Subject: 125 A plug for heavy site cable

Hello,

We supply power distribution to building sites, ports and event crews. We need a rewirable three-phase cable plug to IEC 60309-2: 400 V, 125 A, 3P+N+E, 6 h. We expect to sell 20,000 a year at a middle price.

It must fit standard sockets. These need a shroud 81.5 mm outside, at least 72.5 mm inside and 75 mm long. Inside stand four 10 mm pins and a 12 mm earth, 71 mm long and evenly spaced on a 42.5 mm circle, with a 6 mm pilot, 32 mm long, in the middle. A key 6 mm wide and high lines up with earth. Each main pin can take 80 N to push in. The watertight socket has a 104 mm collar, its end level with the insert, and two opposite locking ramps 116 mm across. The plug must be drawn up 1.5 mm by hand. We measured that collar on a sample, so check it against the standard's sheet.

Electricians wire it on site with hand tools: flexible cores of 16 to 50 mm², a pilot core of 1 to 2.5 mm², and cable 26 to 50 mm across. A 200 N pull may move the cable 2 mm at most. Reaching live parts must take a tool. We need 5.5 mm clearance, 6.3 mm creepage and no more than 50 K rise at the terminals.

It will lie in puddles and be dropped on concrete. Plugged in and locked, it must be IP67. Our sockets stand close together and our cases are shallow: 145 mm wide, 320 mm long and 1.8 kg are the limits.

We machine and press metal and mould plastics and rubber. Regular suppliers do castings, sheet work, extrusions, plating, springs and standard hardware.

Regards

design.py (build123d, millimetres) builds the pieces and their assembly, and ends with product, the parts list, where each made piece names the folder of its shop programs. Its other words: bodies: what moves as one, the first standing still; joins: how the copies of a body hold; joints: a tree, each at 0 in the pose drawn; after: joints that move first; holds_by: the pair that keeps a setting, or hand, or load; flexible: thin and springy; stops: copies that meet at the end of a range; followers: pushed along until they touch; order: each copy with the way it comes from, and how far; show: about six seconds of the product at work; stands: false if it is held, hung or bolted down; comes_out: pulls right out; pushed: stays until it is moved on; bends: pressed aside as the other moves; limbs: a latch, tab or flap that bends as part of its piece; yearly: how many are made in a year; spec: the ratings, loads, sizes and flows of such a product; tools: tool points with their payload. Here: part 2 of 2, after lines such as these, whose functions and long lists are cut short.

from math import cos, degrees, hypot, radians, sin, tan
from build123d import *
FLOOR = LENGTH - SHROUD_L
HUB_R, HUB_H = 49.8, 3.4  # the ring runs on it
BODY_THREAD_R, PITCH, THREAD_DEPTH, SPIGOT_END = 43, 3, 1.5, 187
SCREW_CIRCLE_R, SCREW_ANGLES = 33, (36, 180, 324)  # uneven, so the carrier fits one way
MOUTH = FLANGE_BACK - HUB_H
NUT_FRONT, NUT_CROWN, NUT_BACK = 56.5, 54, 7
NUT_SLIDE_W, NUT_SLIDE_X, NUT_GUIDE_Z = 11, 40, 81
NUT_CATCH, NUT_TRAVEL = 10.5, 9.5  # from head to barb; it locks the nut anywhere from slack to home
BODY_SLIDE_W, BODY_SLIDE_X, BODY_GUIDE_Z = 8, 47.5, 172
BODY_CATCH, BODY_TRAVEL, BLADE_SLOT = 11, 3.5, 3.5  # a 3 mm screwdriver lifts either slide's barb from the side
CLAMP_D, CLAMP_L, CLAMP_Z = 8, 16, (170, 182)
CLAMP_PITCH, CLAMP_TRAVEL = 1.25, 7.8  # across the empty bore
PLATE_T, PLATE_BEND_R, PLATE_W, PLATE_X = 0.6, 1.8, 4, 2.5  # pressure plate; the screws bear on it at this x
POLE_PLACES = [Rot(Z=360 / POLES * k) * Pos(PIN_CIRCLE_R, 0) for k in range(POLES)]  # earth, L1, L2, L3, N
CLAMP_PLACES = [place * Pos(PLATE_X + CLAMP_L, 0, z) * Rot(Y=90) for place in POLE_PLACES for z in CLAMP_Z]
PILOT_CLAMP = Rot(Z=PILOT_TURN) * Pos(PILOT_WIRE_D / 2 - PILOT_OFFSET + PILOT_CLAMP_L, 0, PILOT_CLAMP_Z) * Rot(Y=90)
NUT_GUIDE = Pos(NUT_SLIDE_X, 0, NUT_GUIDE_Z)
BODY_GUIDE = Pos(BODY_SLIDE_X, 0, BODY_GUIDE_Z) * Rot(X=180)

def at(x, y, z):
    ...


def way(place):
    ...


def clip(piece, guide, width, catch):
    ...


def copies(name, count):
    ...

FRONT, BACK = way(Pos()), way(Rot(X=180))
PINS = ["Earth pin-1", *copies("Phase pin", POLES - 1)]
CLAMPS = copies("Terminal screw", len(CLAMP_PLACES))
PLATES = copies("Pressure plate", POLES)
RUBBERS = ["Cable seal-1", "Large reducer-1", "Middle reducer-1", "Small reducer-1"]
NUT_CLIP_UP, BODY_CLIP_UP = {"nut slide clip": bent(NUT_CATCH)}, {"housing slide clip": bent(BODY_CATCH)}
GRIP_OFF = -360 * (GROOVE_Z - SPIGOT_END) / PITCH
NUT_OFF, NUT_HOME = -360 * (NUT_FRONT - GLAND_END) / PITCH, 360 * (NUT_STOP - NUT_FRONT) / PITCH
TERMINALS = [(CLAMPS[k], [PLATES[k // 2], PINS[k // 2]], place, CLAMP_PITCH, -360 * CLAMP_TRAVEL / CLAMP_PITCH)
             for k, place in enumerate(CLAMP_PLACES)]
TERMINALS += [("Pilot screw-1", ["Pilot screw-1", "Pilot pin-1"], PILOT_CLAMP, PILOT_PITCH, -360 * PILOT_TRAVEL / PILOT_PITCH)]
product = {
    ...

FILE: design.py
    "joints": [
        # The ring spins freely until it is on a socket; there the squeezed gasket holds it by friction
        {"name": "bayonet", "type": "hinge", "on": "front", "moves": "ring", "at": at(0, 0, MOUTH + HUB_H / 2), "axis": FRONT, "holds_by": "hand"},
        {"name": "housing", "type": "screw", "on": "front", "moves": "grip", "at": at(0, 0, MOUTH), "axis": FRONT, "pitch": PITCH,
         "range": [GRIP_OFF, 0], "comes_out": True, "after": {"housing lock": BODY_TRAVEL, **BODY_CLIP_UP},
         "holds_by": ["Housing slide-1", "Front body-1"]},
        {"name": "housing lock", "type": "slide", "on": "grip", "moves": "housing slide", "at": at(BODY_SLIDE_X, 0, BODY_GUIDE_Z), "axis": BACK,
         "range": [0, BODY_TRAVEL], "after": BODY_CLIP_UP, "holds_by": ["housing slide clip", "Grip-1"]},
        # In use the cable stops the nut before the collar does, and it locks at every 20 degrees
        {"name": "gland", "type": "screw", "on": "grip", "moves": "nut", "at": at(0, 0, NUT_FRONT), "axis": FRONT, "pitch": PITCH,
         "range": [NUT_OFF, NUT_HOME], "comes_out": True, "after": {"nut lock": NUT_TRAVEL, **NUT_CLIP_UP},
         "holds_by": ["Nut slide-1", "Gland nut-1"]},
        {"name": "nut lock", "type": "slide", "on": "grip", "moves": "nut slide", "at": at(NUT_SLIDE_X, 0, NUT_GUIDE_Z), "axis": FRONT,
         "range": [0, NUT_TRAVEL], "after": NUT_CLIP_UP, "holds_by": ["nut slide clip", "Grip-1"]},
        # Worked with the grip off; they also unscrew right out
        *[{"name": screw.lower(), "type": "screw", "on": "front", "moves": screw.lower(), "at": at(*place.position), "axis": way(place),
           "pitch": pitch, "range": [home, 0]} for screw, _, place, pitch, home in TERMINALS],
        *[{"name": plate.lower(), "type": "slide", "on": "front", "moves": plate.lower(), "at": at(*(place * Pos(PLATE_X, 0, CLAMP_Z[0])).position),
           "axis": way(place * Rot(Y=-90)), "range": [0, CLAMP_TRAVEL]} for plate, place in zip(PLATES, POLE_PLACES)],
    ],
    "followers": [{"joint": plate.lower(), "between": [plate, *CLAMPS[2 * k:2 * k + 2]], "pushed": True} for k, plate in enumerate(PLATES)],
    "stops": [
        {"joint": "housing", "at": 0, "between": ["Grip-1", "Front body-1"]},
        {"joint": "gland", "at": NUT_HOME, "between": ["Gland nut-1", "Grip-1"]},
        {"joint": "housing lock", "at": 0, "between": ["Housing slide-1", "Grip-1"]},
        {"joint": "housing lock", "at": BODY_TRAVEL, "between": ["housing slide clip", "Grip-1"]},
        {"joint": "nut lock", "at": 0, "between": ["Nut slide-1", "Grip-1"]},
        {"joint": "nut lock", "at": NUT_TRAVEL, "between": ["nut slide clip", "Grip-1"]},
        *[{"joint": screw.lower(), "at": home, "between": pair} for screw, pair, _, _, home in TERMINALS],
        *[{"joint": plate.lower(), "at": end, "between": [plate, pin]} for plate, pin in zip(PLATES, PINS) for end in (0, CLAMP_TRAVEL)],
    ],
    "limbs": [clip("Nut slide", NUT_GUIDE, NUT_SLIDE_W, NUT_CATCH), clip("Housing slide", BODY_GUIDE, BODY_SLIDE_W, BODY_CATCH)],
    "bends": [["Collet-1", "Gland nut-1"], ["Cable seal-1", "Gland nut-1"]],
    "order": [
        {"put": ["Front body-1"]},
        {"put": ["Contact carrier-1"], "from": BACK, "travel": 40},
        *[step for k, pin in enumerate(PINS) for step in (
            {"group": f"pole {k + 1}", "steps": [
                {"put": [pin]},
                {"put": [PLATES[k]], "from": BACK, "travel": 30},
                {"put": CLAMPS[2 * k:2 * k + 2], "from": way(CLAMP_PLACES[2 * k]), "travel": 10}]},
            {"put": [f"@pole {k + 1}"], "from": BACK, "travel": 130})],
        {"put": ["Pilot pin-1"], "from": BACK, "travel": 100},
        {"put": ["Carrier cover-1"], "from": BACK, "travel": 60},
        {"put": copies("Carrier screw", len(SCREW_ANGLES)), "from": BACK, "travel": 70},
        {"put": ["Pilot screw-1"], "from": way(PILOT_CLAMP), "travel": 45},
        {"put": ["Housing O-ring-1"], "from": BACK, "travel": 70},
        {"put": ["Bayonet ring-1"], "from": BACK, "travel": 90},
        {"put": ["Face gasket-1"], "from": FRONT, "travel": 85},
        {"put": ["Grip-1"], "from": BACK, "travel": 70},
        {"put": ["Housing slide-1"], "from": BACK, "travel": 40},
        {"group": "seal", "steps": [
            {"put": RUBBERS[:1]},
            *[{"put": [ring], "from": BACK, "travel": 15} for ring in RUBBERS[1:]]]},
        {"put": ["@seal"], "from": BACK, "travel": 15},
        {"put": ["Collet-1"], "from": BACK, "travel": 40},
        {"put": ["Gland nut-1"], "from": BACK, "travel": 60},
        {"put": ["Nut slide-1"], "from": FRONT, "travel": 26},
    ],
    "show": [
        {"move": NUT_CLIP_UP, "seconds": 0.1},
        {"move": {"nut lock": NUT_TRAVEL}, "seconds": 0.6},
        {"move": {"gland": -720}, "seconds": 1.2},
        {"move": {"gland": 480}, "seconds": 1.8},
        {"move": {"nut lock": 0}, "seconds": 0.6},
        {"move": {"nut slide clip": 0}, "seconds": 0.1},
        {"move": {"bayonet": 90}, "seconds": 1.2},
        {"move": {"bayonet": 0}, "seconds": 1},
    ],
    "stands": False,
    "spec": {
        "volts": 400, "amps": 125, "hz": 50, "ka": 10, "watts_lost": 12, "ip": "IP67", "grams": 1595,
        "mates": [["Front body-1", "CEE 125 5 plug", at(0, 0, FLOOR), FRONT]],
        "loads": [{"on": "Gland nut-1", "newtons": 200, "way": BACK}, *[{"on": pin, "newtons": 80, "way": BACK} for pin in PINS]],
        "swap": {"pull": BACK, "grip": "Grip-1", "release": "bayonet", "live": False, "tools": False},
    },
}
